We rent small automated carriers to workshops and warehouses, and customers use them hard. We want a box-shaped AGV transport trolley with a flat deck; 300 a year.

1. Carry 40 kg. Our racks bolt to the deck with M5 screws on two centred rectangles: 276 mm across by 220 mm along, and 160 mm by 336 mm.
2. On level floor, keep all wheels down with the load's centre 80 mm ahead of or behind the deck's middle and 200 mm above it, also in an emergency stop.
3. Fit within 400 mm wide, 480 mm long and 240 mm high, controls included. Weigh at most 25 kg; two people in gloves lift it into a van.
4. Travel at 20 to 40 m/min, also round curves of 0.8 m radius, and turn on the spot.
5. Run on dry, hard indoor floors, and up and down 10% ramps with a centred full load.
6. Stop within 0.5 m from 40 m/min on the level, fully loaded, when the stop button is pressed or the supply fails. Then stay put, also on the ramp.
7. Follow the magnetic tape and read the 125 kHz RFID station cards that our customers have on their floors.
8. Notice obstacles ahead and behind.
9. Let the operator choose a route on the vehicle or by phone, without a site network.
10. Use a 24 V class supply, rated 140 W as motor output plus controls. Work 20 hours of normal duty, station stops included, and recharge within 6 hours.
11. Let our depot change a worn tyre or the battery with hand tools, without rewiring.

The maker is a small industrial vehicle builder with machining, sheet metal, welding, painting and assembly, and with regular suppliers of castings, mouldings, extrusions, rubber, springs, plating, electronics and drives.

---

**What the floor and the load ask**

I allow 20.5 kg for the vehicle, so it runs at 60.5 kg laden. A 10% ramp pulls back with 59 N, and rolling drag at 2% adds 12 N. On two driven wheels of 100 mm that is 71 / 2 × 0.05 = 1.8 N m each.

At 40 m/min a wheel turns at 127 rpm. On a 0.8 m curve the outer wheel runs 17% faster, at 149 rpm.

**Two driven wheels in the middle**

One steered drive wheel would need a steering motor and height under a low deck. Two wheels at mid-length steer by their speed difference and turn the vehicle on the spot. Four corner castors give the deck its base.

Six wheels on a rigid frame fail at the ramp. Castor treads lie 138 mm ahead and 167 mm behind the drive axis, so a 10% change of grade leaves a gap of 138 × 167 / 305 × 0.1 = 7.6 mm under the middle wheels. They must move.

**Grip that grows with the payload**

Springs alone could press the wheels down. For 67 N on each tyre they would take 134 N of the empty vehicle's 201 N, and leave 67 N for four castors.

Instead, each drive wheel and front castor share a rocker arm. Its pivot is 110 mm ahead of the wheel and 28 mm behind the castor's tread, so the tyre takes 28/138 of the pivot's load. Laden, I estimate 134 N at the pivot. That gives 27 N, the spring adds 21 N and the unit's own weight about 19 N: 67 N. Empty, a tyre carries about 43 N.

A pivot further back would give more grip, but the body would tip forward sooner under a load on the nose.

The spring has 2 mm wire, 27 mm outside diameter and 6 working coils. Fitted 19 mm short of its free length at 1.74 N/mm, it gives 33 N. Rubber-padded stops allow 5.3° each way; the ramp's foot and crest ask for 3.4°.

**Arms on one axle**

Each arm is 4 mm S235, folded to a channel 54 mm wide. Polymer bushes in both sides run on one C45 axle, which keeps the two wheels parallel.

As the worst case, body and load, about 55 kg, stand on the pivots alone: 270 N each, with the spring's 33 N left on top for safety. With the castor swung forward, the tyre then takes 141 N and the castor 184 N. Swung outward, it loads the journal's root most: 121 × 72 + 204 × 45.5 − 33 × 28.5 = 17.1 N m. At 11.96 mm diameter that is 102 MPa, or 203 MPa with loads doubled for bumps. C45 yields at 340 MPa or more, but the journal's root is drawn as a sharp corner. Its fatigue strength, side forces included, has to be worked out before release, and the corner needs a radius.

The axle hangs under a folded 3 mm bracket. Its shoulders bear under the front bulkhead, and its cheeks reach the middle shelf.

**Motors, brakes and track**

Each bought gear motor gives 60 W at 3,000 rpm. Its 20:1 gearbox delivers 3 N m at 150 rpm against the 1.8 N m and 149 rpm needed. The drivers hold each motor to 50 W in steady running, which still gives the wheel 3 × 50 / 60 = 2.5 N m. With about 18 W for controls, the total is 118 W.

Gearbox, motor and brake are 112 mm long. Two sit end to end with 3 mm between them, and with shaft collars and 25 mm wheels this sets the track at 268 mm.

The wheel overhangs the output bearings. A doubled load of 282 N puts 282 × 34 / 11 = 870 N on the outer one, and a sideways slide at 0.6 friction adds 282 × 0.6 × 50 / 11 = 770 N. A 6902 has a static rating of roughly 2.2 kN.

Braking through the motor windings fades with speed and cannot hold a ramp. A spring-applied brake of 0.15 N m on each rotor therefore gives 3 N m at the wheel whenever power goes.

**A box that is its own frame**

A moulded cover over a separate frame needs a large tool for 300 a year, and the frame takes up width. I use welded DC01 sheet: a 1.5 mm skin round 2 mm bulkheads and shelves. Their tabs pass through the side walls and locate them for welding.

Three walls are one laser-cut strip with rolled corners. The fourth is a flat sheet that goes on after the bulkheads and the middle shelf, which slide in from that side. Clinch nuts go into the flat inner sheets before welding, and powder coating follows.

The 4 mm aluminium deck rests on the edge frame and both bulkheads, and has the M5 fixture threads. The 3 mm base plate is only a cover.

**Shapes that follow from their process**

- The wheel hub is turned and broached, and its rubber tyre is vulcanised on.
- The guide sensor's bracket is milled aluminium, which leaves the tape's magnetic field alone.
- The light windows are milled acrylic. Six hundred a year do not justify a mould.
- The arms are laser-cut, folded, reamed for the bushes, tapped and zinc plated.

**Seeing, reading and being told**

The guide sensor sits under the nose, 20 mm above the floor, with the RFID reader behind it. Four infrared sensors look forward and two backward, with 0.8 m range. No spanner turns in the corner recesses, so each corner sensor is clamped in a small plate on the bench.

A 4.3 inch touchscreen leans back 15°. A Bluetooth module reaches a phone directly. Its antenna must be outside the steel, so it lies in the left hand grip.

**Supply and cables**

The battery holds 25.2 V × 28 Ah = 706 Wh. It lies behind the axle, where it counterweights loads on the nose. A 7 A charger fills it in 4 hours plus the final taper, about 5 in all.

Most leads pass the bulkheads and shelves in grommets. Each motor and its brake end in one keyed 10-pole plug under the middle shelf, with a wide bend that follows the arm. At the main board, leads of different voltage have different connectors. Air enters from the nose through slots in the front bulkhead and leaves through the grips' roofs.

**Building it and changing a tyre**

Panel parts go into the coated body first. With the body on its back, the rear castors, guide sensor, reader and springs follow. Both arms, complete with motors, wheels and front castors, slide onto the axle, and this unit goes in from below. The base plate closes it. Electronics tray, battery and deck go in from above.

For a tyre, the base plate comes off, then two plugs, two guide bolts and two axle screws, and the drive unit comes out. For the battery, the deck and a strap come off and the pack unplugs.

**Check against the brief**

The model does not yet have the safety scanners that this list asks for.

- Rack pattern: met, with M5 threads on 276 × 220 mm and 160 × 336 mm.
- Payload: met at rest, to be tested over bumps. A front castor carries up to 229 N, or 23 kg, when it trails and the rear is lifted. In a brake stop the tyre's pull on the arm adds about 15 N, and 3 kg more vehicle would add 12 N. Doubled for bumps, that is 2 × (229 + 15 + 12) / 9.81 = 52 kg, too much for a 30 kg castor, so all four are specified for 60 kg. Whether such a castor comes 61 mm high with the same trail has to be checked before release.
- Off-centre load: to be tested, also stopping in reverse with the load behind the middle. In a forward brake stop I expect 90 mm with the load's centre 250 mm up. About 20 kg on the deck's very front edge lifts the rear castors, so the deck needs a warning mark there, which is not drawn yet.
- Size: met as drawn, 340 × 415 × 210 mm over the stop button, of 400 × 480 × 240 mm. Compact safety scanners are about 80 mm deep, so the pair must be let into the body to keep within the 65 mm left in length.
- Mass: to be weighed. I allow 20.5 kg; parts, screws and leads may come to about 22 kg, and two safety scanners add about 1.5 kg: 23.5 kg, still under 25 kg.
- Lifting: to be tested. The antenna shares the left grip with the hand. A whip along the grip would leave gloved fingers less than 16 mm below its roof, so the antenna is a 50 mm stub at the grip's rear end. That leaves the hand about 160 mm of the grip's length; the radio range has to be tested.
- Speed on the straight and turning on the spot: met, at 127 of 150 rpm and with two separately driven wheels at mid-length. Curve at 40 m/min: to be tested with a low battery, as the outer wheel has under 1% in hand. If it lags, the gearbox needs a ratio below 20:1.
- Ramp: torque met, 1.8 of 2.5 N m. Grip is to be tested: it asks for friction of about 0.49, and I count on 0.6. The guide bracket keeps 17 − 6 = 11 mm at the ramp's foot. Whether the drivers hold the speed downhill is to be tested.
- Stop: to be tested. I expect up to 0.35 m plus the brake's closing time. Down the ramp, grip leaves about 80 − 59 = 21 N for slowing, so that stop is far longer from full speed. The route software, not written yet, must therefore slow the vehicle there to 20 m/min, or 0.33 m/s: 60.5 × 0.33² / (2 × 21) = 0.16 m plus the closing time.
- Holding on the ramp: brake torque met, as each wheel needs 59 / 2 × 0.05 = 1.5 N m and has 3 N m; grip to be tested.
- Tape: to be tested, as the steel base plate comes close to the sensor. Cards: reading range to be tested, as the steel base plate surrounds the reader.
- Obstacles: missed. The two rear beams are 312 mm apart and can miss a narrow object between them. Ahead, a narrow object less than about 190 mm high can pass between the low beams and under the upper ones. The sensors are not rated to protect people, and people walk on our customers' floors. Before release the vehicle itself must have a safety scanner at each end that watches its full width and triggers the brakes; room for the pair has to be worked out.
- Route choice: screen and radio are fitted; the vehicle's software and the phone app are still to be written.
- Supply and power: 24 V class met, at 25.2 V. With 60 W from each motor the total would be 138 W. That leaves 2 W, and two safety scanners draw about 10 W. At 50 W each it is 118 W of the 140 W as drawn, and 2 × 50 + 18 + 10 = 128 W with the scanners.
- Running time: to be tested. With 2.5 Ah cells the pack would hold 504 Wh, and 20 hours would allow 25 W on average. It has 3.5 Ah cells of the same size, which allow 706 / 20 = 35 W. Driving laden without a stop, I expect 706 / 34 = 21 hours, and 706 / 44 = 16 hours with the safety scanners. Station stops must then make up the rest, but a stop still takes about 18 + 10 = 28 W: 20 hours allow (35 − 28) / (44 − 28) = 44% driving, or about 9 hours. Whether normal duty drives longer has to be asked of the buyer; if it does, the pack must grow.
- Charging: met as drawn, about 5 of the 6 hours allowed, with a 7 A charger that is bought separately, as 28 / 7 = 4 hours plus the taper. A 5 A charger would take 5.6 hours before the taper. The charging fuse is 10 A.
- Service: met, as only screws and plugs are undone, but a tyre change means turning the vehicle over.

design.py (build123d, millimetres) builds the pieces and their assembly, and ends with product, the parts list, where each made piece names the folder of its shop programs. Its other words: bodies: what moves as one, the first standing still; joins: how the copies of a body hold; joints: a tree, each at 0 in the pose drawn; flexible: thin and springy; stops: copies that meet at the end of a range; couples: gears, screws, belts and cables; rolls: how it runs on the floor; springs: their two ends; cables: drawn only; order: each copy with the way it comes from, and how far; show: about six seconds of the product at work; along: threaded on before the wire is fixed; carries: the load of its use; yearly: how many are made in a year; spec: the ratings, loads, sizes and flows of such a product; drives: what moves each axis; tools: tool points with their payload; unit: two parts of one bought reducer or screw; tolerances: datums, sizes and fits that matter, by piece. Part 1 of 3:

FILE: design.py
"""Box-shaped AGV transport trolley: a tape follower with two braked brushless drive wheels and four castors.

Each drive wheel trails on a sprung rocker arm that pivots just behind a front castor: the castors carry the body, and the tyre's grip grows with the payload.
The nose points to -y, so the vehicle's left is +x. Sizes that end in _Z are heights above the floor.
"""
import math

from build123d import *


# ---------------------------------------------------------------- body
WIDTH, LENGTH, CORNER_R = 340, 400, 20
BASE_Z = 25  # ground clearance
BASE_T, SHELL_H, DECK_T = 3, 178, 4
WALL, PLATE = 1.5, 2  # sheet of the skin, and of the inner frame
BEND_R = 1  # inside radius of the skin's folds
WELD_GAP = 0.15  # on each side of the inner frame; the thin shell springs for the rest of the tolerance
SHELL_Z = BASE_Z + BASE_T
DECK_Z = SHELL_Z + SHELL_H
TOP_Z = DECK_Z + DECK_T
SIDE_X, NOSE_Y = WIDTH / 2, LENGTH / 2
INNER_X, INNER_Y = SIDE_X - WALL, NOSE_Y - WALL
FRAME_X, FRAME_Y = INNER_X - WELD_GAP, INNER_Y - WELD_GAP
SEAM_Y = 172  # butt welds of the flat right wall, ground flush
SIDES = (1, -1)  # left, right
ENDS = (-1, 1)  # front, rear
CORNERS = [(s, e) for e in ENDS for s in SIDES]
CLEAR = {3: 3.4, 4: 4.5, 5: 5.5, 6: 6.6}  # clearance holes for screws

# deck
DECK_SIDE_Y, DECK_END_X, DECK_SCREW_IN, FIXTURE_IN = 110, 80, 10, 32
DECK_SINK_D, FIXTURE_THREAD = 10, 5
TOP_FRAME_W = 16.5

# front panel
ROW_Z, UPPER_SENSOR_X, SWITCH_X = 189, 45, 13.5
BUTTON_X, BUTTON_Z = 125, 179
PANEL_PLAY = 0.3  # panel holes over their threads
LAMP_X, LAMP_Z, LAMP_L, LAMP_W = 111.5, 95.5, 49, 13
LAMP_STUDS = (62, 13)
NOTCH_W, NOTCH_Z = 93, 35.5
GUIDE_SCREW_X, GUIDE_SCREW_Z = 35.5, (59, 72.5)

# screen and its pocket
OPENING_W, OPENING_Z, OPENING_H, SCREEN_LEAN = 129, 82, 93, 15
LANCE = 1.5  # slot round the sloping plate
SLOPE_L = OPENING_H - 2 * LANCE
SCREEN_UP = 44.5  # the screen's middle, along the slope
BEZEL, BEZEL_R, GLASS = (122, 78, 4), 4, (97, 59, 0.6)
SCREEN_CASE, SCREEN_PLAY, SCREEN_SCREWS = (110, 66, 22), 1, (80, 24)
GASKET, GASKET_FITTED = (120, 76, 2), 1.4  # foam under the bezel, squeezed 30%
CLAMP_L, CLAMP_FROM, CLAMP_TO = 52, 34, 58.5
HOOD_DEPTH, HOOD_TIP, HOOD_LIP, HOOD_CHEEK = 22, 4, 11, 24

# corner pockets and side grips
POCKET_X, POCKET_Y, POCKET_Z, POCKET_H = 143, NOSE_Y - CORNER_R, 36, 27
CORNER_SENSOR_X, CORNER_SENSOR_Z = 156, POCKET_Z + POCKET_H / 2
EAR_X, EAR_H, EAR_SCREW_X, EAR_SCREWS = 130, 21, 135, 11  # a sensor plate closes each pocket from behind, and is screwed on by this ear
EAR_PLAY, EAR_ACCESS = 0.5, (21, 10)  # the plate to the side wall, and the driver's way through the rear bulkhead
GRIP_L, GRIP_Z, GRIP_H = 208, 150, 32
GRIP_DEPTH = 32
GRIP_VENT, GRIP_VENT_IN, GRIP_VENTS = (20, 4), 15, 19  # warm air and the buzzer's sound leave through the grips' roofs
ANTENNA_X, ANTENNA_Z = 154, GRIP_Z + GRIP_H / 2
RADIO_Z, RADIO_STUDS = 193, 40
COAX_X = 146  # the antenna's lead passes the bulkhead's corner, clear of the battery's way out

# inner frame, whose tabs come through the side walls
TAB_L, TAB_PLAY = 10, 0.25
CASTOR_SHELF_Z, CASTOR_SHELF_TAB_Y = 61, 141
BULKHEAD_Y, BULKHEAD_TAB_Z = 108, 95
MID_SHELF_Z, MID_SHELF_TAB_Y = 128, 35.5
BAY_Y = BULKHEAD_Y - PLATE / 2
VENT, VENT_AT, VENT_PITCH, VENTS = (30, 6), (50, 155), 10, 6  # cool air comes in from the nose, clear of the tyres' spray
SHELF_NOTCH = (138, 165)  # clears the corner pockets, and the sensor plates on their way in
BRACKET_NOTCH = (112, 15)
SHOULDER_X, SHOULDER_Z = 130, 184  # the bulkhead's top corners clear the fixture holes
PANEL_WINDOWS = ((-106, 86), (0, 100), (106, 86))  # middle and width: a straight driver reaches screen and lamps through the bulkhead
PANEL_WINDOW_Z, PANEL_WINDOW_H, PANEL_WINDOW_R = 102, 40, 5
RAIL_W, RAIL_L, BASE_SCREW_X, BASE_SCREW_Y = 17, 260, 160, (-120, -40, 40, 120)  # the corner sensors pass its ends

# cable ways: hole, bore and flange of the grommets, and their places
LARGE_GROMMET, SMALL_GROMMET, GROMMET_LIP = (25, 19, 31), (16, 12, 21), 2  # the plugs pass the bores
HARNESS_X, HARNESS_Z = 100, 172
FLOOR_LEAD_X, FLOOR_LEAD_Z = 42, 38
RISER_X, RISER_Y = 122, 92
TIE_SLOT, TIE_PITCH, TIE_Z = (6, 2.5), 7, 150  # a cable tie holds each bundle under its grommet
MOTOR_SOCKET_X, MOTOR_SOCKET_Y, MOTOR_LEAD_D, MOTOR_LEAD_BEND = 16, 86, 7, 30
MOTOR_SOCKET, SOCKET_FLANGE, SOCKET_HOLE, SOCKET_UP = (12, 24, 24), (16, 32, 1.5), (12.4, 28.4), 10  # 2 x 5 poles at 4.2 pitch
MOTOR_PLUG, PLUG_IN, PLUG_PLAY = (9.6, 22, 30), 10, 0.3
LATCH_W, LATCH_T, BARB = 5, 1, 0.6

# guide sensor and RFID reader
BRACKET_W, BRACKET_T, BRACKET_Z, BRACKET_R = 108, 12, 17, 4
BRACKET_H = 62
BAR_SCREW_X, BAR_SCREW_Z = 48, 24.5
BAR, BAR_Z, BAR_EAR = (103, 20, 14), 20, (7.5, 5)
BAR_POCKET, BAR_POCKET_R = (104, 22, 6), 3.5
BASE_NOTCHES = ((111, 17), (94, 26))  # width and depth, round the bracket and round the bar
READER, READER_Y, READER_SCREWS, READER_EAR = (60, 30, 20), -148, 42, (12, 2)
READER_STANDOFF, READER_DROP, READER_WINDOW = 25, 14, (76, 36)  # it hangs from the front shelf, its coil below the base plate

# lamps
LENS, LENS_POCKET, LENS_R, LENS_PLAY = (72, 22, 5), (52, 14, 3), 3.5, 0.6
BOARD_T = 1.6

# ---------------------------------------------------------------- running gear
WHEEL_D, WHEEL_W, TRACK, TYRE_T, TYRE_R = 100, 25, 268, 6, 3
AXLE_Z = WHEEL_D / 2
HUB_D, HUB_DISH, HUB_HOLES, EDGE_BREAK = WHEEL_D - 2 * TYRE_T, (76, 5), (6, 50, 16), 0.5
HUB_L = WHEEL_W - HUB_DISH[1]
SHAFT_D, COLLAR_D, COLLAR_L = 12, 15, 8
KEY, KEY_IN_SHAFT, KEY_IN_HUB = (16, 4, 4), 2.5, 1.8  # DIN 6885 A
END_WASHER = (20, 5.3, 1.2)
MOTOR_X = TRACK / 2 - WHEEL_W / 2 - COLLAR_L  # the gearbox's flange
GEARBOX_D, GEARBOX_L, GEAR_RING_D, RATIO = 56, 48, 46, 20
BOSS_D, BOSS_H, FLANGE_PCD = 32, 3, 45
MOTOR_D, MOTOR_L, END_BELL, ROTOR_D, ROTOR_L, ROTOR_SHAFT_D = 57, 50, 9, 28, 28, 8
BRAKE_D, BRAKE_L, BRAKE_DISC = 44, 14, (32, 3)  # on the motor's rear end; springs close it, and 24 V opens it
OUTPUT_BEARING, OUTPUT_BEARING_AT = (15, 28, 7), (-6, -17)  # 6902-2RS
ROTOR_BEARING, ROTOR_BEARING_AT = (8, 22, 7), (-GEARBOX_L - END_BELL, -GEARBOX_L - MOTOR_L + 2)  # 608-2Z

# The pivot lies under the front bulkhead, 28 behind the front castor's tread. The rear castors stay down with 40 kg up to 155 off centre,
# and up to 90 off centre in a brake stop with the load's centre 250 above the deck. Each tyre carries 43 N empty and 67 N laden.
PIVOT_Y, PIVOT_Z = -110, 43
ARM_T, ARM_W, ARM_R, ARM_HEAD_R = 4, 54, 12, 31
ARM_WAIST_Z, CHANNEL_END_Y = 36, -36  # the lower edge clears the base plate at full droop, and the channel ends short of the gearbox
ARM_FLANGE, TONGUE_L, TONGUE_R, TONGUE_THREAD = 20, 54, 6, 5  # least depth of the folded sides, and the castor's seat
ARM_X = MOTOR_X + ARM_T - ARM_W / 2
ARM_TOP_Z = CASTOR_SHELF_Z + ARM_T
ARM_ROOM, ARM_NOTCH_Z = 3, 70  # round the arm, where it passes bulkhead and front shelf
AXLE_NOTCH_X = 140  # the front bulkhead is open under the shelf, for the axle and for the driver of the sensor plates' screws
BUSH = (12, 14, 9, 20, 1)  # bore, seat, length, flange and its thickness
BUSH_OVERSIZE = 0.06  # as sold, for an H7 seat
PIVOT_PLAY = 0.5
AXLE_BAR, JOURNAL_D = 16, BUSH[0] - 0.04  # one axle carries both arms, and keeps the wheels parallel
JOURNAL_FROM, JOURNAL_TO = (ARM_X + s * (ARM_W / 2 + BUSH[4] + PIVOT_PLAY) for s in (-1, 1))
AXLE_SCREW_X, DOWEL_X, DOWEL, DOWEL_OUT, DOWEL_PLAY = 40, 26, (5, 16), 4, 0.15
HANGER_T, HANGER_W, HANGER_L, HANGER_REACH, HANGER_TAB_Y = 3, 116, 26, 60, (15, 48)
HANGER_Z = PIVOT_Z + AXLE_BAR / 2
TAP_DEPTH, DRILL_DEPTH = 14, 18  # blind threads in the ends of axle and stop post
STOP_Y, SHOULDER_D, GUIDE_BOLT_L, GUIDE_WASHER = -50, 8, 25, (24, 8.4, 2)  # ISO 7379, M6; ISO 7093
PAD_D, PAD_T, PAD_BORE = 20, 3, 7.5  # the lower pad grips the guide bolt
SEAT_HOLE, POST_FLATS = 14, 17  # arm and upper pad swing clear of the guide bolt
STOP_GAP = (GUIDE_BOLT_L - GUIDE_WASHER[2] - 2 * PAD_T - ARM_T) / 2
POST_Z = ARM_TOP_Z + STOP_GAP + PAD_T
POST_L = MID_SHELF_Z - POST_Z
# The wheel rises and drops 11.5 against the castors' line. Foot and crest of a 10% ramp ask for 7.6, or 3.4 of these 5.3 degrees.
ARM_SWING = round(math.degrees(math.atan(STOP_GAP / (STOP_Y - PIVOT_Y + PAD_D / 2))), 1)
SPRING_D, SPRING_WIRE, SPRING_COILS, SPRING_FREE = 27, 2, 6, 82  # 1.7 N/mm: 33 N as fitted, 23 N and 42 N at the stops; its bore clears the post as its foot swings with the arm
SPRING_FITTED = MID_SHELF_Z - ARM_TOP_Z
MOTOR_WINDOW_W, WHEEL_WINDOW, WHEEL_WINDOW_X, WINDOW_R = 70, (44, 110), 128.5, 4

CASTOR_X, CASTOR_Y, FRONT_CASTOR_Y, CASTOR_WINDOW_D = 105, 150, 155, 82  # the front pair stands under the arms
CASTOR_PLATE, CASTOR_HOLES, CASTOR_RACE = (50, 50, 2), 38, (30, 7)
CASTOR_D, CASTOR_W, CASTOR_TRAIL, CASTOR_AXLE, FORK_W, FORK_T = 40, 17, 17, 5, 23, 2

# ---------------------------------------------------------------- electrics
BATTERY, BATTERY_Y, BATTERY_PLAY = (262, 68, 78), 146.5, 0.5  # the pack's largest sizes; it passes between grommet and top frame with 1.5 a side
BATTERY_PAD, TRAY_LIP, TRAY_NUT_HOLE = (26, 60, 6), 28, 11
STRAP_PAD, STRAP_PAD_FITTED = (40, 40, 6), 4.2  # foam squeezed 30% holds four times the pack's weight
STRAP_W, STRAP_END_X, STRAP_SCREWS = 40, 149, (284, 24)
BATTERY_TRAY_Z = CASTOR_SHELF_Z + PLATE
BATTERY_Z = BATTERY_TRAY_Z + WALL + BATTERY_PAD[2]
STRAP_H = BATTERY_PAD[2] + BATTERY[2] + STRAP_PAD_FITTED
TRAY, TRAY_Y, TRAY_NOTCH, TRAY_SCREW_X, TRAY_SCREW_Y = (220, 178, 2), 9, (50, 32), 100, (-70, 25)
TRAY_Z = MID_SHELF_Z + PLATE
DRIVER, DRIVER_CASE, DRIVER_X, DRIVER_Y, DRIVER_STUDS = (84, 52, 2), (62, 52, 20), 68, 68, 74
DRIVER_SOCKETS = {"motor": (0, 14, 30), "power": (-14, -14, 14), "signal": (14, -14, 16)}  # x, y, width
DRIVER_SOCKET_H = 6
BOARD, BOARD_Y, BOARD_R, BOARD_HOLE, BOARD_STANDOFF = (170, 100), -22, 3, 3.2, 10
BOARD_HOLES = [(x, y) for y in (-45, 45) for x in (-80, -27, 27, 80)]
BOARD_Z = TRAY_Z + BOARD_STANDOFF
SOCKETS = {  # the main board's keyed sockets, about its middle
    "right lamp": (-68, -43), "start": (-56, -43), "upper right": (-42, -43), "reader": (-15, -43), "screen": (0, -43),
    "guide": (15, -43), "upper left": (41, -43), "stop": (55, -43), "left lamp": (68, -43),
    "front right": (-78, -31), "rear right": (-78, -18), "right signal": (-78, -2), "power": (-78, 14),
    "front left": (78, -31), "rear left": (78, -18), "left signal": (78, -2), "radio": (78, 15),
    "charger": (-68, 41), "battery": (-46, 41), "right power": (-3, 42), "left power": (13, 42), "right brake": (42, 42), "left brake": (58, 42)}

# bought panel parts
SENSOR_D, SENSOR_PITCH, SENSOR_L, SENSOR_OUT, SENSOR_LENS, SENSOR_NUT = 18, 1, 45, 10, (16, 3.5), (22.4, 20, 5.5)
HEAD_D = 30
START = dict(thread=22, collar=(26, 5), top=14, travel=3, deep=36)
STOP = dict(thread=19, collar=(22, 6), top=15, travel=4, deep=36, crown=(27, 1.5))
POWER = dict(thread=16, collar=(18, 2), top=2.3, travel=2.5, deep=33)
JACK_D, JACK_FLANGE, JACK_DEEP = 12, (13.8, 2), 18
ANTENNA_D, ANTENNA_L, ANTENNA_STUD = 16, 50, (8, 10)  # a stub, which leaves the grip to the hand
RADIO, RADIO_EAR_T = (30, 16, 12), 2
STUD_L, LAMP_STUD_L = 12, 15
CLINCH = {3: (4.2, 6.3, 1.5), 4: (5.4, 7.9, 2), 5: (6.4, 8.7, 2), 6: (8.7, 11, 4)}  # shank, body and height of the clinch nuts
STANDOFF_D = 4.2

UP = (Align.CENTER, Align.CENTER, Align.MIN)
DOWN = (Align.CENTER, Align.CENTER, Align.MAX)


# ---------------------------------------------------------------- patterns and helpers
def four(across, along, x=0, y=0):
    """The corners of a rectangle about (x, y)."""
    return [(x + s * across / 2, y + e * along / 2) for s, e in CORNERS]


def round_deck(inset):
    """Two places near each corner, so far in from the edge."""
    return four(WIDTH - 2 * inset, 2 * DECK_SIDE_Y) + four(2 * DECK_END_X, LENGTH - 2 * inset)


DECK_SCREWS, FIXTURE_HOLES = round_deck(DECK_SCREW_IN), round_deck(FIXTURE_IN)
BASE_SCREWS = [(s * BASE_SCREW_X, y) for s in SIDES for y in BASE_SCREW_Y]
CASTORS = [(s * CASTOR_X, CASTOR_Y) if e > 0 else (s * ARM_X, -FRONT_CASTOR_Y) for s, e in CORNERS]
CASTOR_SCREWS = [p for x, y in CASTORS for p in four(CASTOR_HOLES, CASTOR_HOLES, x, y)]
REAR_CASTOR_SCREWS = [(x, y) for x, y in CASTOR_SCREWS if y > 0]
TONGUE_HOLES = four(CASTOR_HOLES, CASTOR_HOLES, ARM_X - MOTOR_X, -FRONT_CASTOR_Y - PIVOT_Y)  # on the left arm
AXLE_SCREWS = [(s * AXLE_SCREW_X, PIVOT_Y) for s in SIDES]
STOP_POSTS = [(s * ARM_X, STOP_Y) for s in SIDES]
EAR_HOLES = [(EAR_SCREW_X - CORNER_SENSOR_X, e * EAR_SCREWS / 2) for e in ENDS]  # about the sensor's axis
LAMP_HOLES = [p for s in SIDES for p in four(*LAMP_STUDS, s * LAMP_X, LAMP_Z)]
GUIDE_HOLES = [(s * GUIDE_SCREW_X, z) for s in SIDES for z in GUIDE_SCREW_Z]
READER_HOLES = [(0, READER_Y + e * READER_SCREWS / 2) for e in ENDS]
STRAP_HOLES = four(*STRAP_SCREWS, 0, BATTERY_Y)
TRAY_HOLES = [(s * TRAY_SCREW_X, y) for s in SIDES for y in TRAY_SCREW_Y]
DRIVER_HOLES = [(s * DRIVER_X + e * DRIVER_STUDS / 2, DRIVER_Y) for s in SIDES for e in ENDS]
STANDOFF_HOLES = [(x, BOARD_Y + y) for x, y in BOARD_HOLES]
FLANGE_HOLES = four(FLANGE_PCD / math.sqrt(2), FLANGE_PCD / math.sqrt(2))
HARNESS_HOLES = [(x, HARNESS_Z) for x in (-HARNESS_X, 0, HARNESS_X)]
CORNER_LEAD_HOLES = [(s * CORNER_SENSOR_X, CORNER_SENSOR_Z) for s in SIDES]
FLOOR_LEAD_HOLES = [(s * FLOOR_LEAD_X, READER_Y) for s in SIDES]
RISER_HOLES = four(2 * RISER_X, 2 * RISER_Y) + [(s * FLOOR_LEAD_X, -RISER_Y) for s in SIDES]
MOTOR_SOCKETS = [(s * MOTOR_SOCKET_X, MOTOR_SOCKET_Y) for s in SIDES]


def facing(at, way, across=None):
    """A place whose z axis points that way."""
    return Location(Plane(at, x_dir=across or ((0, 1, 0) if way[0] else (1, 0, 0)), z_dir=way))


LEAN = math.radians(SCREEN_LEAN)
SCREEN_PLANE = Plane((0, -NOSE_Y + SCREEN_UP * math.sin(LEAN), OPENING_Z + SCREEN_UP * math.cos(LEAN)), x_dir=(1, 0, 0), z_dir=(0, -math.cos(LEAN), math.sin(LEAN)))


def folded(path, thickness, radius):
    """The section of a folded strip. One face follows the path, and the metal lies to its left."""
    path = [Vector(p) for p in path]
    left = [Vector(0, 0, 1).cross(b - a).normalized() for a, b in zip(path, path[1:])]
    mitres = [left[0], *((a + b) / (1 + a.dot(b)) for a, b in zip(left, left[1:])), left[-1]]
    other = [p + m * thickness for p, m in zip(path, mitres)]
    with BuildSketch(mode=Mode.PRIVATE) as section:
        Polygon(*path, *other[::-1], align=None)
        for k in range(1, len(path) - 1):
            outside, inside = (path[k], other[k]) if left[k - 1].cross(left[k]).Z > 0 else (other[k], path[k])
            fillet(section.vertices().sort_by_distance(inside)[0], radius)
            fillet(section.vertices().sort_by_distance(outside)[0], radius + thickness)
    return section.sketch


def holes(places, diameter):
    """Round holes as a sketch of their own, for the caller to add or subtract."""
    with BuildSketch(mode=Mode.PRIVATE) as pattern:
        with Locations(*places):
            Circle(diameter / 2)
    return pattern.sketch


def tangent(point, centre, radius, side):
    """Where a line from the point touches the circle."""
    reach = Vector(point) - Vector(centre)
    return Vector(centre) + reach.normalized().rotate(Axis.Z, side * math.degrees(math.acos(radius / reach.length))) * radius


def side_openings():
    """The grip and the slots for the inner frame's tabs, as both side walls have them."""
    with BuildSketch(mode=Mode.PRIVATE) as openings:
        with Locations((0, GRIP_Z + GRIP_H / 2)):
            Rectangle(GRIP_L, GRIP_H)
        for e in ENDS:
            with Locations((e * CASTOR_SHELF_TAB_Y, CASTOR_SHELF_Z + PLATE / 2), (e * MID_SHELF_TAB_Y, MID_SHELF_Z + PLATE / 2)):
                Rectangle(TAB_L + TAB_PLAY, PLATE + TAB_PLAY)
            with Locations((e * BULKHEAD_Y, BULKHEAD_TAB_Z)):
                Rectangle(PLATE + TAB_PLAY, TAB_L + TAB_PLAY)
    return openings.sketch


# ---------------------------------------------------------------- the welded body
def make_shell():
    """Front, left and rear wall in one strip with four rolled corners. The screen's plate is lanced from the front."""
    lance_z = OPENING_Z - 1
    with BuildPart() as shell:
        with BuildSketch(Plane.XY.offset(SHELL_Z)):
            RectangleRounded(WIDTH, LENGTH, CORNER_R)
            RectangleRounded(2 * INNER_X, 2 * INNER_Y, CORNER_R - WALL, mode=Mode.SUBTRACT)
            with Locations((-SIDE_X, 0)):
                Rectangle(4 * WALL, 2 * SEAM_Y, mode=Mode.SUBTRACT)
        extrude(amount=SHELL_H)
        with BuildSketch(Plane.XY.offset(POCKET_Z)):  # corner pockets
            with Locations(*four(WIDTH, LENGTH)):
                Rectangle(2 * (SIDE_X - POCKET_X), 2 * (NOSE_Y - POCKET_Y))
        extrude(amount=POCKET_H, mode=Mode.SUBTRACT)
        with BuildSketch(Plane.XZ.offset(NOSE_Y)):
            with Locations((0, lance_z)):
                Rectangle(OPENING_W, OPENING_Z + OPENING_H - lance_z, align=(Align.CENTER, Align.MIN))
            with Locations((0, NOTCH_Z)):
                Rectangle(NOTCH_W, NOTCH_Z, align=(Align.CENTER, Align.MAX))
            with Locations(*[(s * LAMP_X, LAMP_Z) for s in SIDES]):
                SlotOverall(LAMP_L, LAMP_W)
            add(holes(LAMP_HOLES, 3))
            add(holes(GUIDE_HOLES, CLEAR[4]))
            add(holes([(s * UPPER_SENSOR_X, ROW_Z) for s in SIDES], SENSOR_D + PANEL_PLAY))
            add(holes([(-SWITCH_X, ROW_Z)], JACK_D + PANEL_PLAY))
            add(holes([(SWITCH_X, ROW_Z)], POWER["thread"] + PANEL_PLAY))
            add(holes([(-BUTTON_X, BUTTON_Z)], START["thread"] + PANEL_PLAY))
            add(holes([(BUTTON_X, BUTTON_Z)], STOP["thread"] + PANEL_PLAY))
        extrude(amount=-WALL, mode=Mode.SUBTRACT)
        with BuildSketch(Plane.YZ):  # the sloping plate
            add(folded([(-NOSE_Y + SLOPE_L * math.sin(LEAN), OPENING_Z + SLOPE_L * math.cos(LEAN)), (-NOSE_Y, OPENING_Z), (-NOSE_Y, lance_z)], WALL, WALL))
        extrude(amount=OPENING_W / 2 - LANCE, both=True)
        with BuildSketch(SCREEN_PLANE):
            Rectangle(SCREEN_CASE[0] + SCREEN_PLAY, SCREEN_CASE[1] + SCREEN_PLAY)
        extrude(amount=-WALL, mode=Mode.SUBTRACT)
        with BuildSketch(Plane.YZ.offset(SIDE_X)):
            add(side_openings())
            add(holes([(e * RADIO_STUDS / 2, RADIO_Z) for e in ENDS], 3))
        extrude(amount=-WALL, mode=Mode.SUBTRACT)
    return shell.part


def make_side_wall():
    """The right wall closes the shell, over the inner frame's tabs."""
    with BuildPart() as wall:
        with BuildSketch():
            with Locations((0, SHELL_Z)):
                Rectangle(2 * SEAM_Y, SHELL_H, align=(Align.CENTER, Align.MIN))
            add(side_openings(), mode=Mode.SUBTRACT)
        extrude(amount=WALL)
    return wall.part


def bulkhead_outline():
    """A bulkhead stands between the side walls from the base plate to the deck, which it carries."""
    with BuildSketch(mode=Mode.PRIVATE) as outline:
        with Locations((0, SHELL_Z)):
            Rectangle(2 * FRAME_X, SHELL_H, align=(Align.CENTER, Align.MIN))
        with Locations((0, BULKHEAD_TAB_Z)):
            Rectangle(WIDTH, TAB_L)
        for s in SIDES:
            with Locations((s * SIDE_X, DECK_Z)):
                RectangleRounded(2 * (SIDE_X - SHOULDER_X), 2 * (DECK_Z - SHOULDER_Z), PLATE, mode=Mode.SUBTRACT)
            with Locations((s * INNER_X, SHELL_Z)):  # passes the bottom rail
                RectangleRounded(2 * (RAIL_W + PLATE), 4 * PLATE, 1, mode=Mode.SUBTRACT)
        for x, wide in PANEL_WINDOWS:
            with Locations((x, PANEL_WINDOW_Z)):
                RectangleRounded(wide, PANEL_WINDOW_H, PANEL_WINDOW_R, mode=Mode.SUBTRACT)
        add(holes(HARNESS_HOLES, LARGE_GROMMET[0]), mode=Mode.SUBTRACT)
        add(holes(CORNER_LEAD_HOLES, SMALL_GROMMET[0]), mode=Mode.SUBTRACT)
    return outline.sketch


def make_front_bulkhead():
    inner, outer = HANGER_W / 2 - HANGER_T - WINDOW_R, ARM_X + ARM_W / 2 + ARM_ROOM
    with BuildPart() as bulkhead:
        with BuildSketch():
            add(bulkhead_outline())
            with Locations((0, SHELL_Z)):  # axle and arms come in from below
                RectangleRounded(2 * AXLE_NOTCH_X, 2 * (CASTOR_SHELF_Z - SHELL_Z), WINDOW_R, mode=Mode.SUBTRACT)
            with Locations(*[(s * (inner + outer) / 2, SHELL_Z) for s in SIDES]):  # the hanger's shoulders bear under these edges
                RectangleRounded(outer - inner, 2 * (ARM_NOTCH_Z - SHELL_Z), WINDOW_R, mode=Mode.SUBTRACT)
            with Locations(*[(s * VENT_AT[0], VENT_AT[1]) for s in SIDES]):
                with GridLocations(VENT_PITCH, 0, VENTS, 1):
                    SlotOverall(*VENT, rotation=90, mode=Mode.SUBTRACT)
            with Locations(*[(x, TIE_Z) for x, _ in HARNESS_HOLES]):
                with GridLocations(TIE_PITCH, 0, 2, 1):
                    SlotOverall(*TIE_SLOT, rotation=90, mode=Mode.SUBTRACT)
        extrude(amount=PLATE)
    return bulkhead.part


def make_rear_bulkhead():
    """Symmetric, so that it goes in either way round."""
    with BuildPart() as bulkhead:
        with BuildSketch():
            add(bulkhead_outline())
            add(holes([(s * ANTENNA_X, ANTENNA_Z) for s in SIDES], ANTENNA_STUD[0] + PANEL_PLAY), mode=Mode.SUBTRACT)
            with Locations(*[(s * EAR_SCREW_X, CORNER_SENSOR_Z) for s in SIDES]):
                SlotOverall(*EAR_ACCESS, rotation=90, mode=Mode.SUBTRACT)
        extrude(amount=PLATE)
    return bulkhead.part


def shelf_outline(e):
    """The shelf between a bulkhead and the wall at that end."""
    near = BULKHEAD_Y + PLATE / 2 + WELD_GAP
    with BuildSketch(mode=Mode.PRIVATE) as outline:
        with Locations((0, e * (near + FRAME_Y) / 2)):
            Rectangle(2 * FRAME_X, FRAME_Y - near)
        with Locations((0, e * CASTOR_SHELF_TAB_Y)):
            Rectangle(WIDTH, TAB_L)
        with Locations(*[(s * SIDE_X, e * NOSE_Y) for s in SIDES]):
            RectangleRounded(2 * (SIDE_X - SHELF_NOTCH[0]), 2 * (NOSE_Y - SHELF_NOTCH[1]), PLATE, mode=Mode.SUBTRACT)
    return outline.sketch


def make_front_shelf():
    """Stiffens the nose and carries the reader; the arms' tongues swing in its two bays."""
    with BuildPart() as shelf:
        with BuildSketch():
            add(shelf_outline(-1))
            with Locations((0, -INNER_Y)):
                RectangleRounded(BRACKET_NOTCH[0], 2 * BRACKET_NOTCH[1], PLATE, mode=Mode.SUBTRACT)
            with Locations(*[(s * ARM_X, -BULKHEAD_Y) for s in SIDES]):
                RectangleRounded(ARM_W + 2 * ARM_ROOM, 2 * (FRONT_CASTOR_Y + TONGUE_L / 2 + ARM_ROOM - BULKHEAD_Y), TONGUE_R + ARM_ROOM, mode=Mode.SUBTRACT)
            with Locations(*[(s * (HANGER_W / 2 + HANGER_T), PIVOT_Y) for s in SIDES]):  # the hanger's cheeks are welded in here
                RectangleRounded(4 * HANGER_T + 2 * WELD_GAP, HANGER_L + 2 * BEND_R, BEND_R, mode=Mode.SUBTRACT)
            add(holes(READER_HOLES, STANDOFF_D), mode=Mode.SUBTRACT)
            add(holes(FLOOR_LEAD_HOLES, SMALL_GROMMET[0]), mode=Mode.SUBTRACT)
        extrude(amount=PLATE)
    return shelf.part


def make_castor_shelf():
    """Carries the rear castors and the battery."""
    with BuildPart() as shelf:
        with BuildSketch():
            add(shelf_outline(1))
            add(holes(REAR_CASTOR_SCREWS, CLINCH[5][0]), mode=Mode.SUBTRACT)
            add(holes(STRAP_HOLES, CLINCH[4][0]), mode=Mode.SUBTRACT)
        extrude(amount=PLATE)
    return shelf.part


def make_middle_shelf():
    """Roofs the drive bay, closed over the tyres, and carries the electronics."""
    with BuildPart() as shelf:
        with BuildSketch():
            Rectangle(2 * FRAME_X, 2 * (BAY_Y - WELD_GAP))
            with Locations(*[(0, e * MID_SHELF_TAB_Y) for e in ENDS]):
                Rectangle(WIDTH, TAB_L)
            with Locations(*[(s * (HANGER_W - HANGER_T) / 2, PIVOT_Y + y) for s in SIDES for y in HANGER_TAB_Y]):
                Rectangle(HANGER_T + TAB_PLAY, TAB_L + TAB_PLAY, mode=Mode.SUBTRACT)
            with Locations(*MOTOR_SOCKETS):
                Rectangle(*SOCKET_HOLE, mode=Mode.SUBTRACT)
            add(holes(RISER_HOLES, SMALL_GROMMET[0]), mode=Mode.SUBTRACT)
            add(holes(STOP_POSTS, 6), mode=Mode.SUBTRACT)
            add(holes(TRAY_HOLES, CLINCH[4][0]), mode=Mode.SUBTRACT)
        extrude(amount=PLATE)
    return shelf.part


def make_axle_hanger():
    """A U whose shoulders bear under the front bulkhead, and whose cheeks rise behind it to the middle shelf. The pivot axle lies under its web, at z = 0."""
    half, high, ahead = HANGER_W / 2, MID_SHELF_Z - HANGER_Z, -BAY_Y + WELD_GAP - PIVOT_Y
    shoulder, foot = ARM_NOTCH_Z - HANGER_Z, 3 * HANGER_T
    with BuildPart() as hanger:
        with BuildSketch(Plane.XZ):
            add(folded([(-half, shoulder), (-half, 0), (half, 0), (half, shoulder)], HANGER_T, HANGER_T))
        extrude(amount=HANGER_L / 2, both=True)
        with BuildSketch(Plane.YZ.offset(-half), Plane.YZ.offset(half - HANGER_T)):
            Polygon((ahead, foot), (HANGER_L / 2, foot), (HANGER_L, shoulder), (HANGER_REACH, high - TAB_L), (HANGER_REACH, high), (ahead, high), align=None)
            with Locations(*[(y, high) for y in HANGER_TAB_Y]):
                Rectangle(TAB_L, 2 * PLATE)
        extrude(amount=HANGER_T)
        with BuildSketch():
            add(holes([(x, 0) for x, _ in AXLE_SCREWS], CLINCH[6][0]))
            with Locations((DOWEL_X, 0)):  # a hole locates the axle, and a slot clocks it
                Circle((DOWEL[0] + DOWEL_PLAY) / 2)
            with Locations((-DOWEL_X, 0)):
                SlotOverall(DOWEL[0] + 2, DOWEL[0] + DOWEL_PLAY)
        extrude(amount=HANGER_T, mode=Mode.SUBTRACT)
    return hanger.part


def make_top_frame():
    with BuildPart() as frame:
        with BuildSketch():
            RectangleRounded(2 * FRAME_X, 2 * FRAME_Y, CORNER_R - WALL - WELD_GAP)
            RectangleRounded(2 * (INNER_X - TOP_FRAME_W), 2 * (INNER_Y - TOP_FRAME_W), WINDOW_R, mode=Mode.SUBTRACT)
            add(holes(DECK_SCREWS, CLINCH[5][0]), mode=Mode.SUBTRACT)
        extrude(amount=PLATE)
    return frame.part


def make_bottom_rail():
    with BuildPart() as rail:
        with BuildSketch():
            RectangleRounded(2 * (FRAME_X - BASE_SCREW_X), RAIL_L, PLATE)
            add(holes([(0, y) for y in BASE_SCREW_Y], CLINCH[4][0]), mode=Mode.SUBTRACT)
        extrude(amount=PLATE)
    return rail.part


def make_grip_channel():
    """Runs from bulkhead to bulkhead behind the side wall's slot; it opens to +x."""
    back, half = -GRIP_DEPTH, GRIP_H / 2 + WALL
    with BuildPart() as channel:
        with BuildSketch(Plane.XZ):
            add(folded([(0, half), (back, half), (back, -half), (0, -half)], WALL, BEND_R))
        extrude(amount=BAY_Y - WELD_GAP, both=True)
        with BuildSketch(Plane.XY.offset(half)):
            with Locations((-GRIP_VENT_IN, 0)):
                with GridLocations(0, VENT_PITCH, 1, GRIP_VENTS):
                    SlotOverall(*GRIP_VENT)
        extrude(amount=-WALL, mode=Mode.SUBTRACT)
    return channel.part


def make_corner_pocket():
    """A cheek with floor and roof folded outward, and an ear at z = 0 for the sensor plate. One shape serves all four corners."""
    half, cheek, flat = POCKET_H / 2 + WALL, POCKET_X - CORNER_SENSOR_X, WALL + BEND_R
    outside, relief = SIDE_X - CORNER_SENSOR_X, flat + BEND_R
    with BuildPart() as pocket:
        with BuildSketch():
            add(folded([(outside, half), (cheek - WALL, half), (cheek - WALL, -half), (outside, -half)], WALL, BEND_R))
        extrude(amount=CORNER_R)
        with BuildSketch(Plane.XZ):  # floor and roof follow the rounded corner
            with Locations((-CORNER_SENSOR_X, -POCKET_Y)):
                RectangleRounded(2 * FRAME_X, 2 * FRAME_Y, CORNER_R - WALL - WELD_GAP)
        extrude(amount=POCKET_H, both=True, mode=Mode.INTERSECT)
        with Locations((cheek, 0, 0)):
            Box(2 * flat, 2 * (half - flat), relief, align=UP, mode=Mode.SUBTRACT)
        with BuildSketch(Plane.XZ):
            add(folded([(EAR_X - CORNER_SENSOR_X, 0), (cheek, 0), (cheek, relief)], WALL, BEND_R))
        extrude(amount=EAR_H / 2, both=True)
        with Locations(*EAR_HOLES):
            Hole(CLINCH[3][0] / 2)
    return pocket.part


def make_sensor_plate():
    """A corner pocket's back wall. No spanner turns in the corner, so the sensor is clamped in it on the bench, between its two nuts."""
    inner, outer = POCKET_X - WALL - EAR_PLAY, INNER_X - EAR_PLAY
    with BuildPart() as plate:
        with BuildSketch():
            with Locations((inner - CORNER_SENSOR_X, 0)):
                RectangleRounded(outer - inner, POCKET_H + 2 * WALL, BEND_R, align=(Align.MIN, Align.CENTER))
                RectangleRounded(2 * (inner - EAR_X), EAR_H, PLATE)
            Circle((SENSOR_D + PANEL_PLAY) / 2, mode=Mode.SUBTRACT)
            add(holes(EAR_HOLES, CLEAR[3]), mode=Mode.SUBTRACT)
        extrude(amount=-PLATE)
    return plate.part


def make_screen_hood():
    """Roof and two cheeks round the sloping plate; its origin is behind the opening's top edge."""
    half, flat = OPENING_W / 2 + WALL, WALL + BEND_R
    lip = SLOPE_L * math.sin(LEAN) + WALL * math.cos(LEAN) + WELD_GAP
    with BuildPart() as hood:
        with BuildSketch(Plane.XZ):
            add(folded([(half, -OPENING_H), (half, WALL), (-half, WALL), (-half, -OPENING_H)], WALL, BEND_R))
        extrude(amount=-HOOD_DEPTH)
        with BuildSketch(Plane.YZ):
            Polygon((HOOD_TIP, -OPENING_H), (HOOD_DEPTH, -OPENING_H), (HOOD_DEPTH, -HOOD_CHEEK), align=None)
        extrude(amount=half, both=True, mode=Mode.SUBTRACT)
        with BuildSketch(Plane.YZ):  # the plate's top edge is welded to the lip, which takes a push on the screen
            add(folded([(lip, -HOOD_LIP), (lip, WALL), (HOOD_DEPTH, WALL)], WALL, BEND_R))
        extrude(amount=half - 2 * flat, both=True)
    return hood.part


# ---------------------------------------------------------------- deck, base and front fittings
def make_deck():
    with BuildPart() as deck:
        with BuildSketch():
            RectangleRounded(WIDTH, LENGTH, CORNER_R)
        extrude(amount=-DECK_T)
        with Locations(*DECK_SCREWS):
            CounterSinkHole(CLEAR[5] / 2, DECK_SINK_D / 2, counter_sink_angle=90)
        with Locations(*FIXTURE_HOLES):
            Hole(FIXTURE_THREAD / 2)
    return deck.part


def make_base_plate():
    """Closes the body from below, and carries nothing: it comes off alone."""
    with BuildPart() as base:
        with BuildSketch():
            RectangleRounded(WIDTH, LENGTH, CORNER_R)
            with Locations((0, -NOSE_Y)):
                for wide, deep in BASE_NOTCHES:
                    RectangleRounded(wide, 2 * deep, WINDOW_R, mode=Mode.SUBTRACT)
            with BuildSketch(mode=Mode.SUBTRACT) as drive_window:
                Rectangle(2 * WHEEL_WINDOW_X, MOTOR_WINDOW_W)
                with Locations(*[(s * WHEEL_WINDOW_X, 0) for s in SIDES]):
                    Rectangle(*WHEEL_WINDOW)
                fillet(drive_window.vertices(), WINDOW_R)
            with Locations((0, READER_Y)):  # the reader looks at the floor
                RectangleRounded(*READER_WINDOW, WINDOW_R, mode=Mode.SUBTRACT)
            add(holes(CASTORS, CASTOR_WINDOW_D), mode=Mode.SUBTRACT)
            add(holes(BASE_SCREWS, CLEAR[4]), mode=Mode.SUBTRACT)
        extrude(amount=BASE_T)
    return base.part


def make_guide_bracket():
    """Aluminium, so that it leaves the tape's field alone. Its face is z = 0, and the sensor bar lies in its back."""
    with BuildPart() as bracket:
        with BuildSketch():
            with Locations((0, BRACKET_H / 2)):
                RectangleRounded(BRACKET_W, BRACKET_H, BRACKET_R)
        extrude(amount=BRACKET_T)
        with BuildSketch(Plane.XY.offset(BRACKET_T)):
            with Locations((0, BAR_Z + BAR[1] / 2 - BRACKET_Z)):
                RectangleRounded(*BAR_POCKET[:2], BAR_POCKET_R)
        extrude(amount=-BAR_POCKET[2], mode=Mode.SUBTRACT)
        with Locations(*[(x, z - BRACKET_Z) for x, z in GUIDE_HOLES]):
            Hole(4 / 2)
        with Locations(*[(s * BAR_SCREW_X, BAR_SCREW_Z - BRACKET_Z) for s in SIDES]):
            Hole(3 / 2)
    return bracket.part


def make_light_window():
    """The oblong stands in the wall's slot, flush with its face; the LEDs lie in the pocket behind."""
    with BuildPart() as window:
        with BuildSketch():
            RectangleRounded(*LENS[:2], LENS_R)
        extrude(amount=-LENS[2])
        with BuildSketch():
            SlotOverall(LAMP_L - LENS_PLAY, LAMP_W - LENS_PLAY)
        extrude(amount=WALL)
        with BuildSketch(Plane.XY.offset(-LENS[2])):
            RectangleRounded(*LENS_POCKET[:2], LENS_R)
        extrude(amount=LENS_POCKET[2], mode=Mode.SUBTRACT)
        with Locations(*four(*LAMP_STUDS)):
            Hole(CLEAR[3] / 2)
    return window.part


def make_screen_gasket():  # drawn at its free thickness, into the bezel that squeezes it
    with BuildPart() as gasket:
        with BuildSketch():
            RectangleRounded(*GASKET[:2], BEZEL_R - 1)
            RectangleRounded(SCREEN_CASE[0] + SCREEN_PLAY, SCREEN_CASE[1] + SCREEN_PLAY, SCREEN_PLAY / 2, mode=Mode.SUBTRACT)
        extrude(amount=GASKET[2])
    return gasket.part


def make_screen_clamp():
    """Screwed tight to the screen's back, its leg bears on the sloping plate and draws the bezel into the gasket."""
    back = -SCREEN_CASE[2] - WALL
    with BuildPart() as clamp:
        with BuildSketch(Plane.XZ):
            add(folded([(CLAMP_FROM, back), (CLAMP_TO, back), (CLAMP_TO, -WALL)], WALL, BEND_R))
        extrude(amount=CLAMP_L / 2, both=True)
        with Locations(*[(SCREEN_SCREWS[0] / 2, e * SCREEN_SCREWS[1] / 2, back) for e in ENDS]):
            Hole(CLEAR[3] / 2)
    return clamp.part


# ---------------------------------------------------------------- suspension and wheels
def make_left_arm():
    """A rocker about the x axis: a channel for bushes, spring and stops, a tongue for the castor, and a head for the gearbox."""
    axle, end = (-PIVOT_Y, AXLE_Z - PIVOT_Z), CHANNEL_END_Y - PIVOT_Y
    castor, inner, top = (ARM_X - MOTOR_X, -FRONT_CASTOR_Y - PIVOT_Y), ARM_T - ARM_W, ARM_TOP_Z - PIVOT_Z
    root = top - 2 * ARM_T  # where the bends begin
    nose, tail = (castor[1] + CASTOR_PLATE[1] / 2 + ARM_T, top - ARM_FLANGE), (end, top - ARM_FLANGE)
    waist = (-WHEEL_WINDOW[1] / 2 - PIVOT_Y, ARM_WAIST_Z - PIVOT_Z)
    with BuildPart() as arm:
        with BuildSketch(Plane.XZ.offset(-end)):
            add(folded([(ARM_T, -ARM_R), (ARM_T, top), (inner, top), (inner, -ARM_R)], ARM_T, ARM_T))
        extrude(amount=end - nose[0])
        with BuildSketch(Plane.YZ):  # the sides are deepest at the pivot
            Polygon(nose, tangent(nose, (0, 0), ARM_R, 1), tangent(tail, (0, 0), ARM_R, -1), tail, (end, top), (nose[0], top), align=None)
            Circle(ARM_R)
        extrude(amount=ARM_W, both=True, mode=Mode.INTERSECT)
        with BuildSketch(Plane.XY.offset(top - ARM_T)):
            with Locations((castor[0], castor[1] - TONGUE_L / 2)):
                RectangleRounded(ARM_W, nose[0] - ARM_T - castor[1] + TONGUE_L / 2, TONGUE_R, align=(Align.CENTER, Align.MIN))
            with Locations((castor[0], nose[0])):
                Rectangle(ARM_W - 4 * ARM_T, 4 * ARM_T)
            add(holes(TONGUE_HOLES, TONGUE_THREAD), mode=Mode.SUBTRACT)
        extrude(amount=ARM_T)
        with BuildSketch(Plane.YZ):
            Polygon(tangent(waist, (0, 0), ARM_R, -1), waist, tangent(waist, axle, ARM_HEAD_R, 1), (axle[0], root), (0, root), align=None)
            with Locations(axle):
                Circle(ARM_HEAD_R)
                Circle((BOSS_D + PANEL_PLAY) / 2, mode=Mode.SUBTRACT)
            add(holes([(axle[0] + u, axle[1] + v) for u, v in FLANGE_HOLES], CLEAR[5]), mode=Mode.SUBTRACT)
        extrude(amount=ARM_T)
        with Locations((castor[0], STOP_Y - PIVOT_Y, top)):
            Cylinder(SEAT_HOLE / 2, ARM_T, align=DOWN, mode=Mode.SUBTRACT)
        with Locations(Plane.YZ):  # seats of the bushes, H7
            Hole(BUSH[1] / 2)
    return arm.part


def make_right_arm():
    with BuildPart() as arm:
        add(mirror(make_left_arm(), Plane.YZ, mode=Mode.PRIVATE))
    return arm.part


def blind_thread(d, core):
    """Tapped from z = 0 downward."""
    with BuildPart(mode=Mode.PRIVATE) as hole:
        Cylinder(d / 2, TAP_DEPTH, align=DOWN)
        Cylinder(core / 2, DRILL_DEPTH, align=DOWN)
    return hole.part


def make_pivot_axle():
    """Square bar along x, with a journal for one arm at each end."""
    with BuildPart() as axle:
        Box(2 * JOURNAL_FROM, AXLE_BAR, AXLE_BAR)
        with Locations(Plane.YZ):
            Cylinder(JOURNAL_D / 2, 2 * JOURNAL_TO)
        ends = axle.edges().group_by(Axis.X)
        chamfer(ends[0] + ends[-1], EDGE_BREAK)
        with Locations(*[facing((s * JOURNAL_TO, 0, 0), (s, 0, 0)) for s in SIDES]):
            add(blind_thread(5, 4.2), mode=Mode.SUBTRACT)
        with Locations(*[(x, 0) for x, _ in AXLE_SCREWS]):
            Hole(CLEAR[6] / 2)
        with Locations(*[(s * DOWEL_X, 0) for s in SIDES]):  # H7
            Hole(DOWEL[0] / 2)
    return axle.part


def make_stop_post():
    """Hexagon bar: it screws onto a stud of the middle shelf, guides the spring, and takes the guide bolt. Both ends are alike."""
    with BuildPart() as post:
        with BuildSketch():
            RegularPolygon(POST_FLATS / 2, 6, major_radius=False)
        extrude(amount=POST_L)
        with Locations(facing((0, 0, 0), (0, 0, -1)), (0, 0, POST_L)):
            add(blind_thread(6, 5), mode=Mode.SUBTRACT)
    return post.part


def ring(outside, bore, height):
    with BuildPart() as plain:
        Cylinder(outside / 2, height, align=UP)
        Hole(bore / 2)
    return plain.part


def make_stop_pad():
    return ring(PAD_D, PAD_BORE, PAD_T)


def make_bump_pad():
    """Glued on the arm: it meets the stop post, and centres the spring's foot."""
    return ring(PAD_D, SEAT_HOLE, PAD_T)


def make_suspension_spring():
    """Between middle shelf and arm, it presses the tyre down."""
    return ring(SPRING_D, SPRING_D - 2 * SPRING_WIRE, SPRING_FITTED)


def make_wheel_hub():
    count, circle, hole = HUB_HOLES
    with BuildPart() as hub:
        Cylinder(HUB_D / 2, WHEEL_W, align=UP)
        with Locations((0, 0, HUB_L)):
            Cylinder(HUB_DISH[0] / 2, HUB_DISH[1], align=UP, mode=Mode.SUBTRACT)
        Hole(SHAFT_D / 2)  # H7
        Cone(SHAFT_D / 2 + EDGE_BREAK, SHAFT_D / 2, EDGE_BREAK, align=UP, mode=Mode.SUBTRACT)
        Box(SHAFT_D / 2 + KEY_IN_HUB, KEY[1], HUB_L, align=(Align.MIN, Align.CENTER, Align.MIN), mode=Mode.SUBTRACT)  # DIN 6885 keyway
        with PolarLocations(circle / 2, count):
            Hole(hole / 2)
    return hub.part


def make_tyre():
    with BuildPart() as tyre:
        Cylinder(WHEEL_D / 2, WHEEL_W, align=UP)
        fillet(tyre.edges().filter_by(GeomType.CIRCLE), TYRE_R)
        Hole(HUB_D / 2)
    return tyre.part


# ---------------------------------------------------------------- battery and electronics mounts
def make_battery_tray():
    """Spot-welded to the castor shelf: the pack goes in and out alone."""
    half = BATTERY[1] / 2 + BATTERY_PLAY + WALL
    with BuildPart() as tray:
        with BuildSketch(Plane.YZ):
            add(folded([(-half, TRAY_LIP), (-half, 0), (half, 0), (half, TRAY_LIP)], WALL, BEND_R))
        extrude(amount=BATTERY[0] / 2 + PLATE, both=True)
        with BuildSketch():
            RectangleRounded(2 * STRAP_END_X, STRAP_W, PLATE)
        extrude(amount=WALL)
        with Locations(*four(*STRAP_SCREWS)):
            Hole(CLEAR[4] / 2)
        with Locations(*[(x, y - BATTERY_Y) for x, y in REAR_CASTOR_SCREWS]):  # the castors' clinch nuts stand through
            Hole(TRAY_NUT_HOLE / 2)
    return tray.part

def make_battery_strap():
    leg, high = BATTERY[0] / 2 + BATTERY_PLAY, STRAP_H
    with BuildPart() as strap:
        with BuildSketch(Plane.XZ):
            add(folded([(-STRAP_END_X, 0), (-leg, 0), (-leg, high), (leg, high), (leg, 0), (STRAP_END_X, 0)], PLATE, PLATE))
        extrude(amount=STRAP_W / 2, both=True)
        with Locations(*four(*STRAP_SCREWS)):
            Hole(CLEAR[4] / 2)
    return strap.part


def plain_pad(size):
    with BuildPart() as pad:
        with BuildSketch():
            RectangleRounded(*size[:2], WINDOW_R)
        extrude(amount=size[2])
    return pad.part


def make_battery_pad():
    """Solid rubber between the castor's screws: it keeps the pack 3.5 above their tips."""
    return plain_pad(BATTERY_PAD)


def make_strap_pad():  # drawn at its free thickness, into the strap that squeezes it
    return plain_pad(STRAP_PAD)


def make_electronics_tray():
    """Aluminium: it spreads the drivers' heat."""
    with BuildPart() as tray:
        with BuildSketch():
            with Locations((0, TRAY_Y)):
                RectangleRounded(*TRAY[:2], WINDOW_R)
            with Locations((0, TRAY_Y + TRAY[1] / 2)):  # the motors' sockets stand here
                RectangleRounded(TRAY_NOTCH[0], 2 * TRAY_NOTCH[1], WINDOW_R, mode=Mode.SUBTRACT)
            add(holes(TRAY_HOLES, CLEAR[4]), mode=Mode.SUBTRACT)
            add(holes(STANDOFF_HOLES, STANDOFF_D), mode=Mode.SUBTRACT)
            add(holes(DRIVER_HOLES, 3), mode=Mode.SUBTRACT)
        extrude(amount=TRAY[2])
    return tray.part


def bare_board(size, places):
    with BuildPart() as board:
        with BuildSketch():
            RectangleRounded(*size, BOARD_R)
            add(holes(places, BOARD_HOLE), mode=Mode.SUBTRACT)
        extrude(amount=BOARD_T)
    return board.part


def make_main_board():
    return bare_board(BOARD, BOARD_HOLES)


def make_lamp_board():
    return bare_board(LENS[:2], four(*LAMP_STUDS))


# ---------------------------------------------------------------- bought: gear motor and castor
def make_gearbox():
    """The flange is z = 0 and the shaft points to +z, for all parts of the gear motor."""
    with BuildPart() as case:
        Cylinder(GEARBOX_D / 2, GEARBOX_L, align=DOWN)
        Cylinder(BOSS_D / 2, BOSS_H, align=UP)
        chamfer(case.edges().group_by(Axis.Z)[-1], EDGE_BREAK)
        Hole(OUTPUT_BEARING[1] / 2 - 2)
        with Locations(*[(0, 0, z) for z in OUTPUT_BEARING_AT]):
            Cylinder(OUTPUT_BEARING[1] / 2, OUTPUT_BEARING[2], align=UP, mode=Mode.SUBTRACT)
        with Locations((0, 0, OUTPUT_BEARING_AT[1])):
            Cylinder(GEAR_RING_D / 2, GEARBOX_L, align=DOWN, mode=Mode.SUBTRACT)
        with Locations(*FLANGE_HOLES):
            Cylinder(5 / 2, 10, align=DOWN, mode=Mode.SUBTRACT)
    return case.part


def make_gearbox_output():
    """The shaft with the two planet stages."""
    end, carrier = COLLAR_L + HUB_L - EDGE_BREAK, OUTPUT_BEARING_AT[1] - 1
    with BuildPart() as output:
        Cylinder(SHAFT_D / 2, end, align=UP)
        chamfer(output.edges().group_by(Axis.Z)[-1], EDGE_BREAK)
        with Locations((0, 0, carrier)):
            Cylinder(COLLAR_D / 2, COLLAR_L - carrier, align=UP)
            Cylinder(GEAR_RING_D / 2 - 1, GEARBOX_L + carrier - 2, align=DOWN)
        with Locations((0, 0, -GEARBOX_L)):
            Cylinder(ROTOR_SHAFT_D / 2 + 0.5, 16, align=UP, mode=Mode.SUBTRACT)
        with Locations((0, 0, end)):
            Cylinder(5 / 2, 12, align=DOWN, mode=Mode.SUBTRACT)
        with BuildSketch(Plane.YZ.offset(SHAFT_D / 2 - KEY_IN_SHAFT)):
            with Locations((0, COLLAR_L + HUB_L / 2)):
                SlotOverall(*KEY[:2], rotation=90)
        extrude(amount=KEY[2], mode=Mode.SUBTRACT)
    return output.part


def make_motor_stator():
    """Case, winding and both end bells, with the Hall sensors in the rear one."""
    with BuildPart() as stator:
        with Locations((0, 0, -GEARBOX_L)):
            Cylinder(MOTOR_D / 2, MOTOR_L, align=DOWN)
        chamfer(stator.edges().group_by(Axis.Z)[0], 2)
        with Locations((0, 0, -GEARBOX_L - END_BELL)):
            Cylinder(ROTOR_D / 2 + 0.5, MOTOR_L - 2 * END_BELL, align=DOWN, mode=Mode.SUBTRACT)
        Hole(ROTOR_SHAFT_D)
        with Locations(*[(0, 0, z) for z in ROTOR_BEARING_AT]):
            Cylinder(ROTOR_BEARING[1] / 2, ROTOR_BEARING[2], align=UP, mode=Mode.SUBTRACT)
    return stator.part


def make_motor_rotor():
    """Its shaft reaches into the gearbox, and into the brake."""
    with BuildPart() as rotor:
        with Locations((0, 0, -GEARBOX_L - MOTOR_L - BRAKE_DISC[1] - 2)):
            Cylinder(ROTOR_SHAFT_D / 2, MOTOR_L + 19, align=UP)
        with Locations((0, 0, -GEARBOX_L - MOTOR_L / 2)):
            Cylinder(ROTOR_D / 2, ROTOR_L)
    return rotor.part


def make_brake():
    """Its face on the motor is z = 0."""
    with BuildPart() as brake:
        Cylinder(BRAKE_D / 2, BRAKE_L, align=DOWN)
        chamfer(brake.edges().group_by(Axis.Z)[0], 1)
        Cylinder(BRAKE_DISC[0] / 2 + 1, BRAKE_DISC[1] + 0.2, align=DOWN, mode=Mode.SUBTRACT)
        Cylinder(ROTOR_SHAFT_D / 2 + 1, BRAKE_L / 2, align=DOWN, mode=Mode.SUBTRACT)
    return brake.part


def make_brake_disc():
    return ring(BRAKE_DISC[0], ROTOR_SHAFT_D, BRAKE_DISC[1])


def make_bearing_ring(size, outer):
    bore, outside, width = size
    split = bore + (outside - bore) / 3
    return ring(outside, split + 0.2, width) if outer else ring(split, bore, width)


def make_key():
    with BuildPart() as key:
        with BuildSketch():
            SlotOverall(*KEY[:2])
        extrude(amount=KEY[2])
    return key.part


def make_pivot_bush():
    bore, seat, length, flange, thick = BUSH
    with BuildPart() as bush:
        Cylinder((seat + BUSH_OVERSIZE) / 2, length - thick, align=DOWN)
        chamfer(bush.edges().group_by(Axis.Z)[0], 0.4)
        Cylinder(flange / 2, thick, align=UP)
        Hole(bore / 2 + 0.02)
    return bush.part


def make_castor_plate():
    with BuildPart() as plate:
        with BuildSketch():
            RectangleRounded(*CASTOR_PLATE[:2], 5)
            add(holes(four(CASTOR_HOLES, CASTOR_HOLES), CLEAR[5]), mode=Mode.SUBTRACT)
        extrude(amount=-CASTOR_PLATE[2])
        Cylinder(CASTOR_RACE[0] / 2, CASTOR_RACE[1], align=DOWN)
        Cylinder(4, CASTOR_RACE[1] + FORK_T + 2, align=DOWN)  # king pin
        with Locations((0, 0, -CASTOR_RACE[1] - FORK_T - 0.2)):
            Cylinder(8, 2, align=DOWN)  # lower race
    return plate.part


def make_castor_fork():
    """The wheel trails at +y."""
    top, axle, half = -CASTOR_RACE[1] - 0.1, (CASTOR_TRAIL, CASTOR_D / 2 - CASTOR_SHELF_Z), CASTOR_RACE[0] / 2
    with BuildPart() as fork:
        with BuildSketch(Plane.YZ):
            front, back = (-half, top - 6), (half + 2, top)
            Polygon((-half, top), front, tangent(front, axle, 7, 1), tangent(back, axle, 7, -1), back, align=None)
            with Locations(axle):
                Circle(7)
        extrude(amount=FORK_W / 2, both=True)
        with Locations((0, 0, top - FORK_T)):
            Box(FORK_W - 2 * FORK_T, 2 * CASTOR_D, CASTOR_SHELF_Z, align=DOWN, mode=Mode.SUBTRACT)
        Hole(4.1)
        with Locations(Plane.YZ * Pos(*axle)):
            Cylinder(CASTOR_AXLE / 2, FORK_W + 3)
    return fork.part


def make_castor_wheel():
    with BuildPart() as wheel:
        Cylinder(CASTOR_D / 2, CASTOR_W)
        fillet(wheel.edges().filter_by(GeomType.CIRCLE), TYRE_R)
        Cylinder(CASTOR_AXLE, FORK_W - 2 * FORK_T - 0.4)
        Hole(CASTOR_AXLE / 2 + 0.05)
    return wheel.part


# ---------------------------------------------------------------- bought: panel parts, with the panel's face at z = 0
def make_sensor_barrel():
    with BuildPart() as barrel:
        with Locations((0, 0, SENSOR_OUT - SENSOR_LENS[1])):
            Cylinder(SENSOR_D / 2, SENSOR_L - SENSOR_LENS[1], align=DOWN)
        chamfer(barrel.edges().filter_by(GeomType.CIRCLE), 0.6)
    return barrel.part


def make_sensor_lens():
    with BuildPart() as lens:
        with Locations((0, 0, SENSOR_OUT)):
            Cylinder(SENSOR_LENS[0] / 2, SENSOR_LENS[1], align=DOWN)
        chamfer(lens.edges().group_by(Axis.Z)[-1], 0.4)
        with Locations((0, 0, SENSOR_OUT)):
            Cylinder(SENSOR_LENS[0] / 2 - 1.5, 2, align=DOWN, mode=Mode.SUBTRACT)
        with BuildSketch(Plane.XY.offset(SENSOR_OUT - 2)):  # sender, receiver and the rib between them
            with Locations((-3.2, 0.8), (3.2, 0.8)):
                SlotOverall(6, 4.4, rotation=90)
            Rectangle(0.8, SENSOR_LENS[0] - 2)
            Polygon((0, -2), (-3.5, -6.5), (3.5, -6.5), align=None)  # the rib spreads to a wedge below them
        extrude(amount=1.4)
    return lens.part


def make_sensor_nut():
    """The slim flanged nut that comes with the sensor."""
    flange, flats, high = SENSOR_NUT
    with BuildPart() as nut:
        with BuildSketch():
            RegularPolygon(flats / 2, 6, major_radius=False, rotation=30)
            Circle(flange / 2, mode=Mode.INTERSECT)
        extrude(amount=high)
        Cylinder(flange / 2, 2, align=UP)
        Hole(SENSOR_D / 2)
    return nut.part
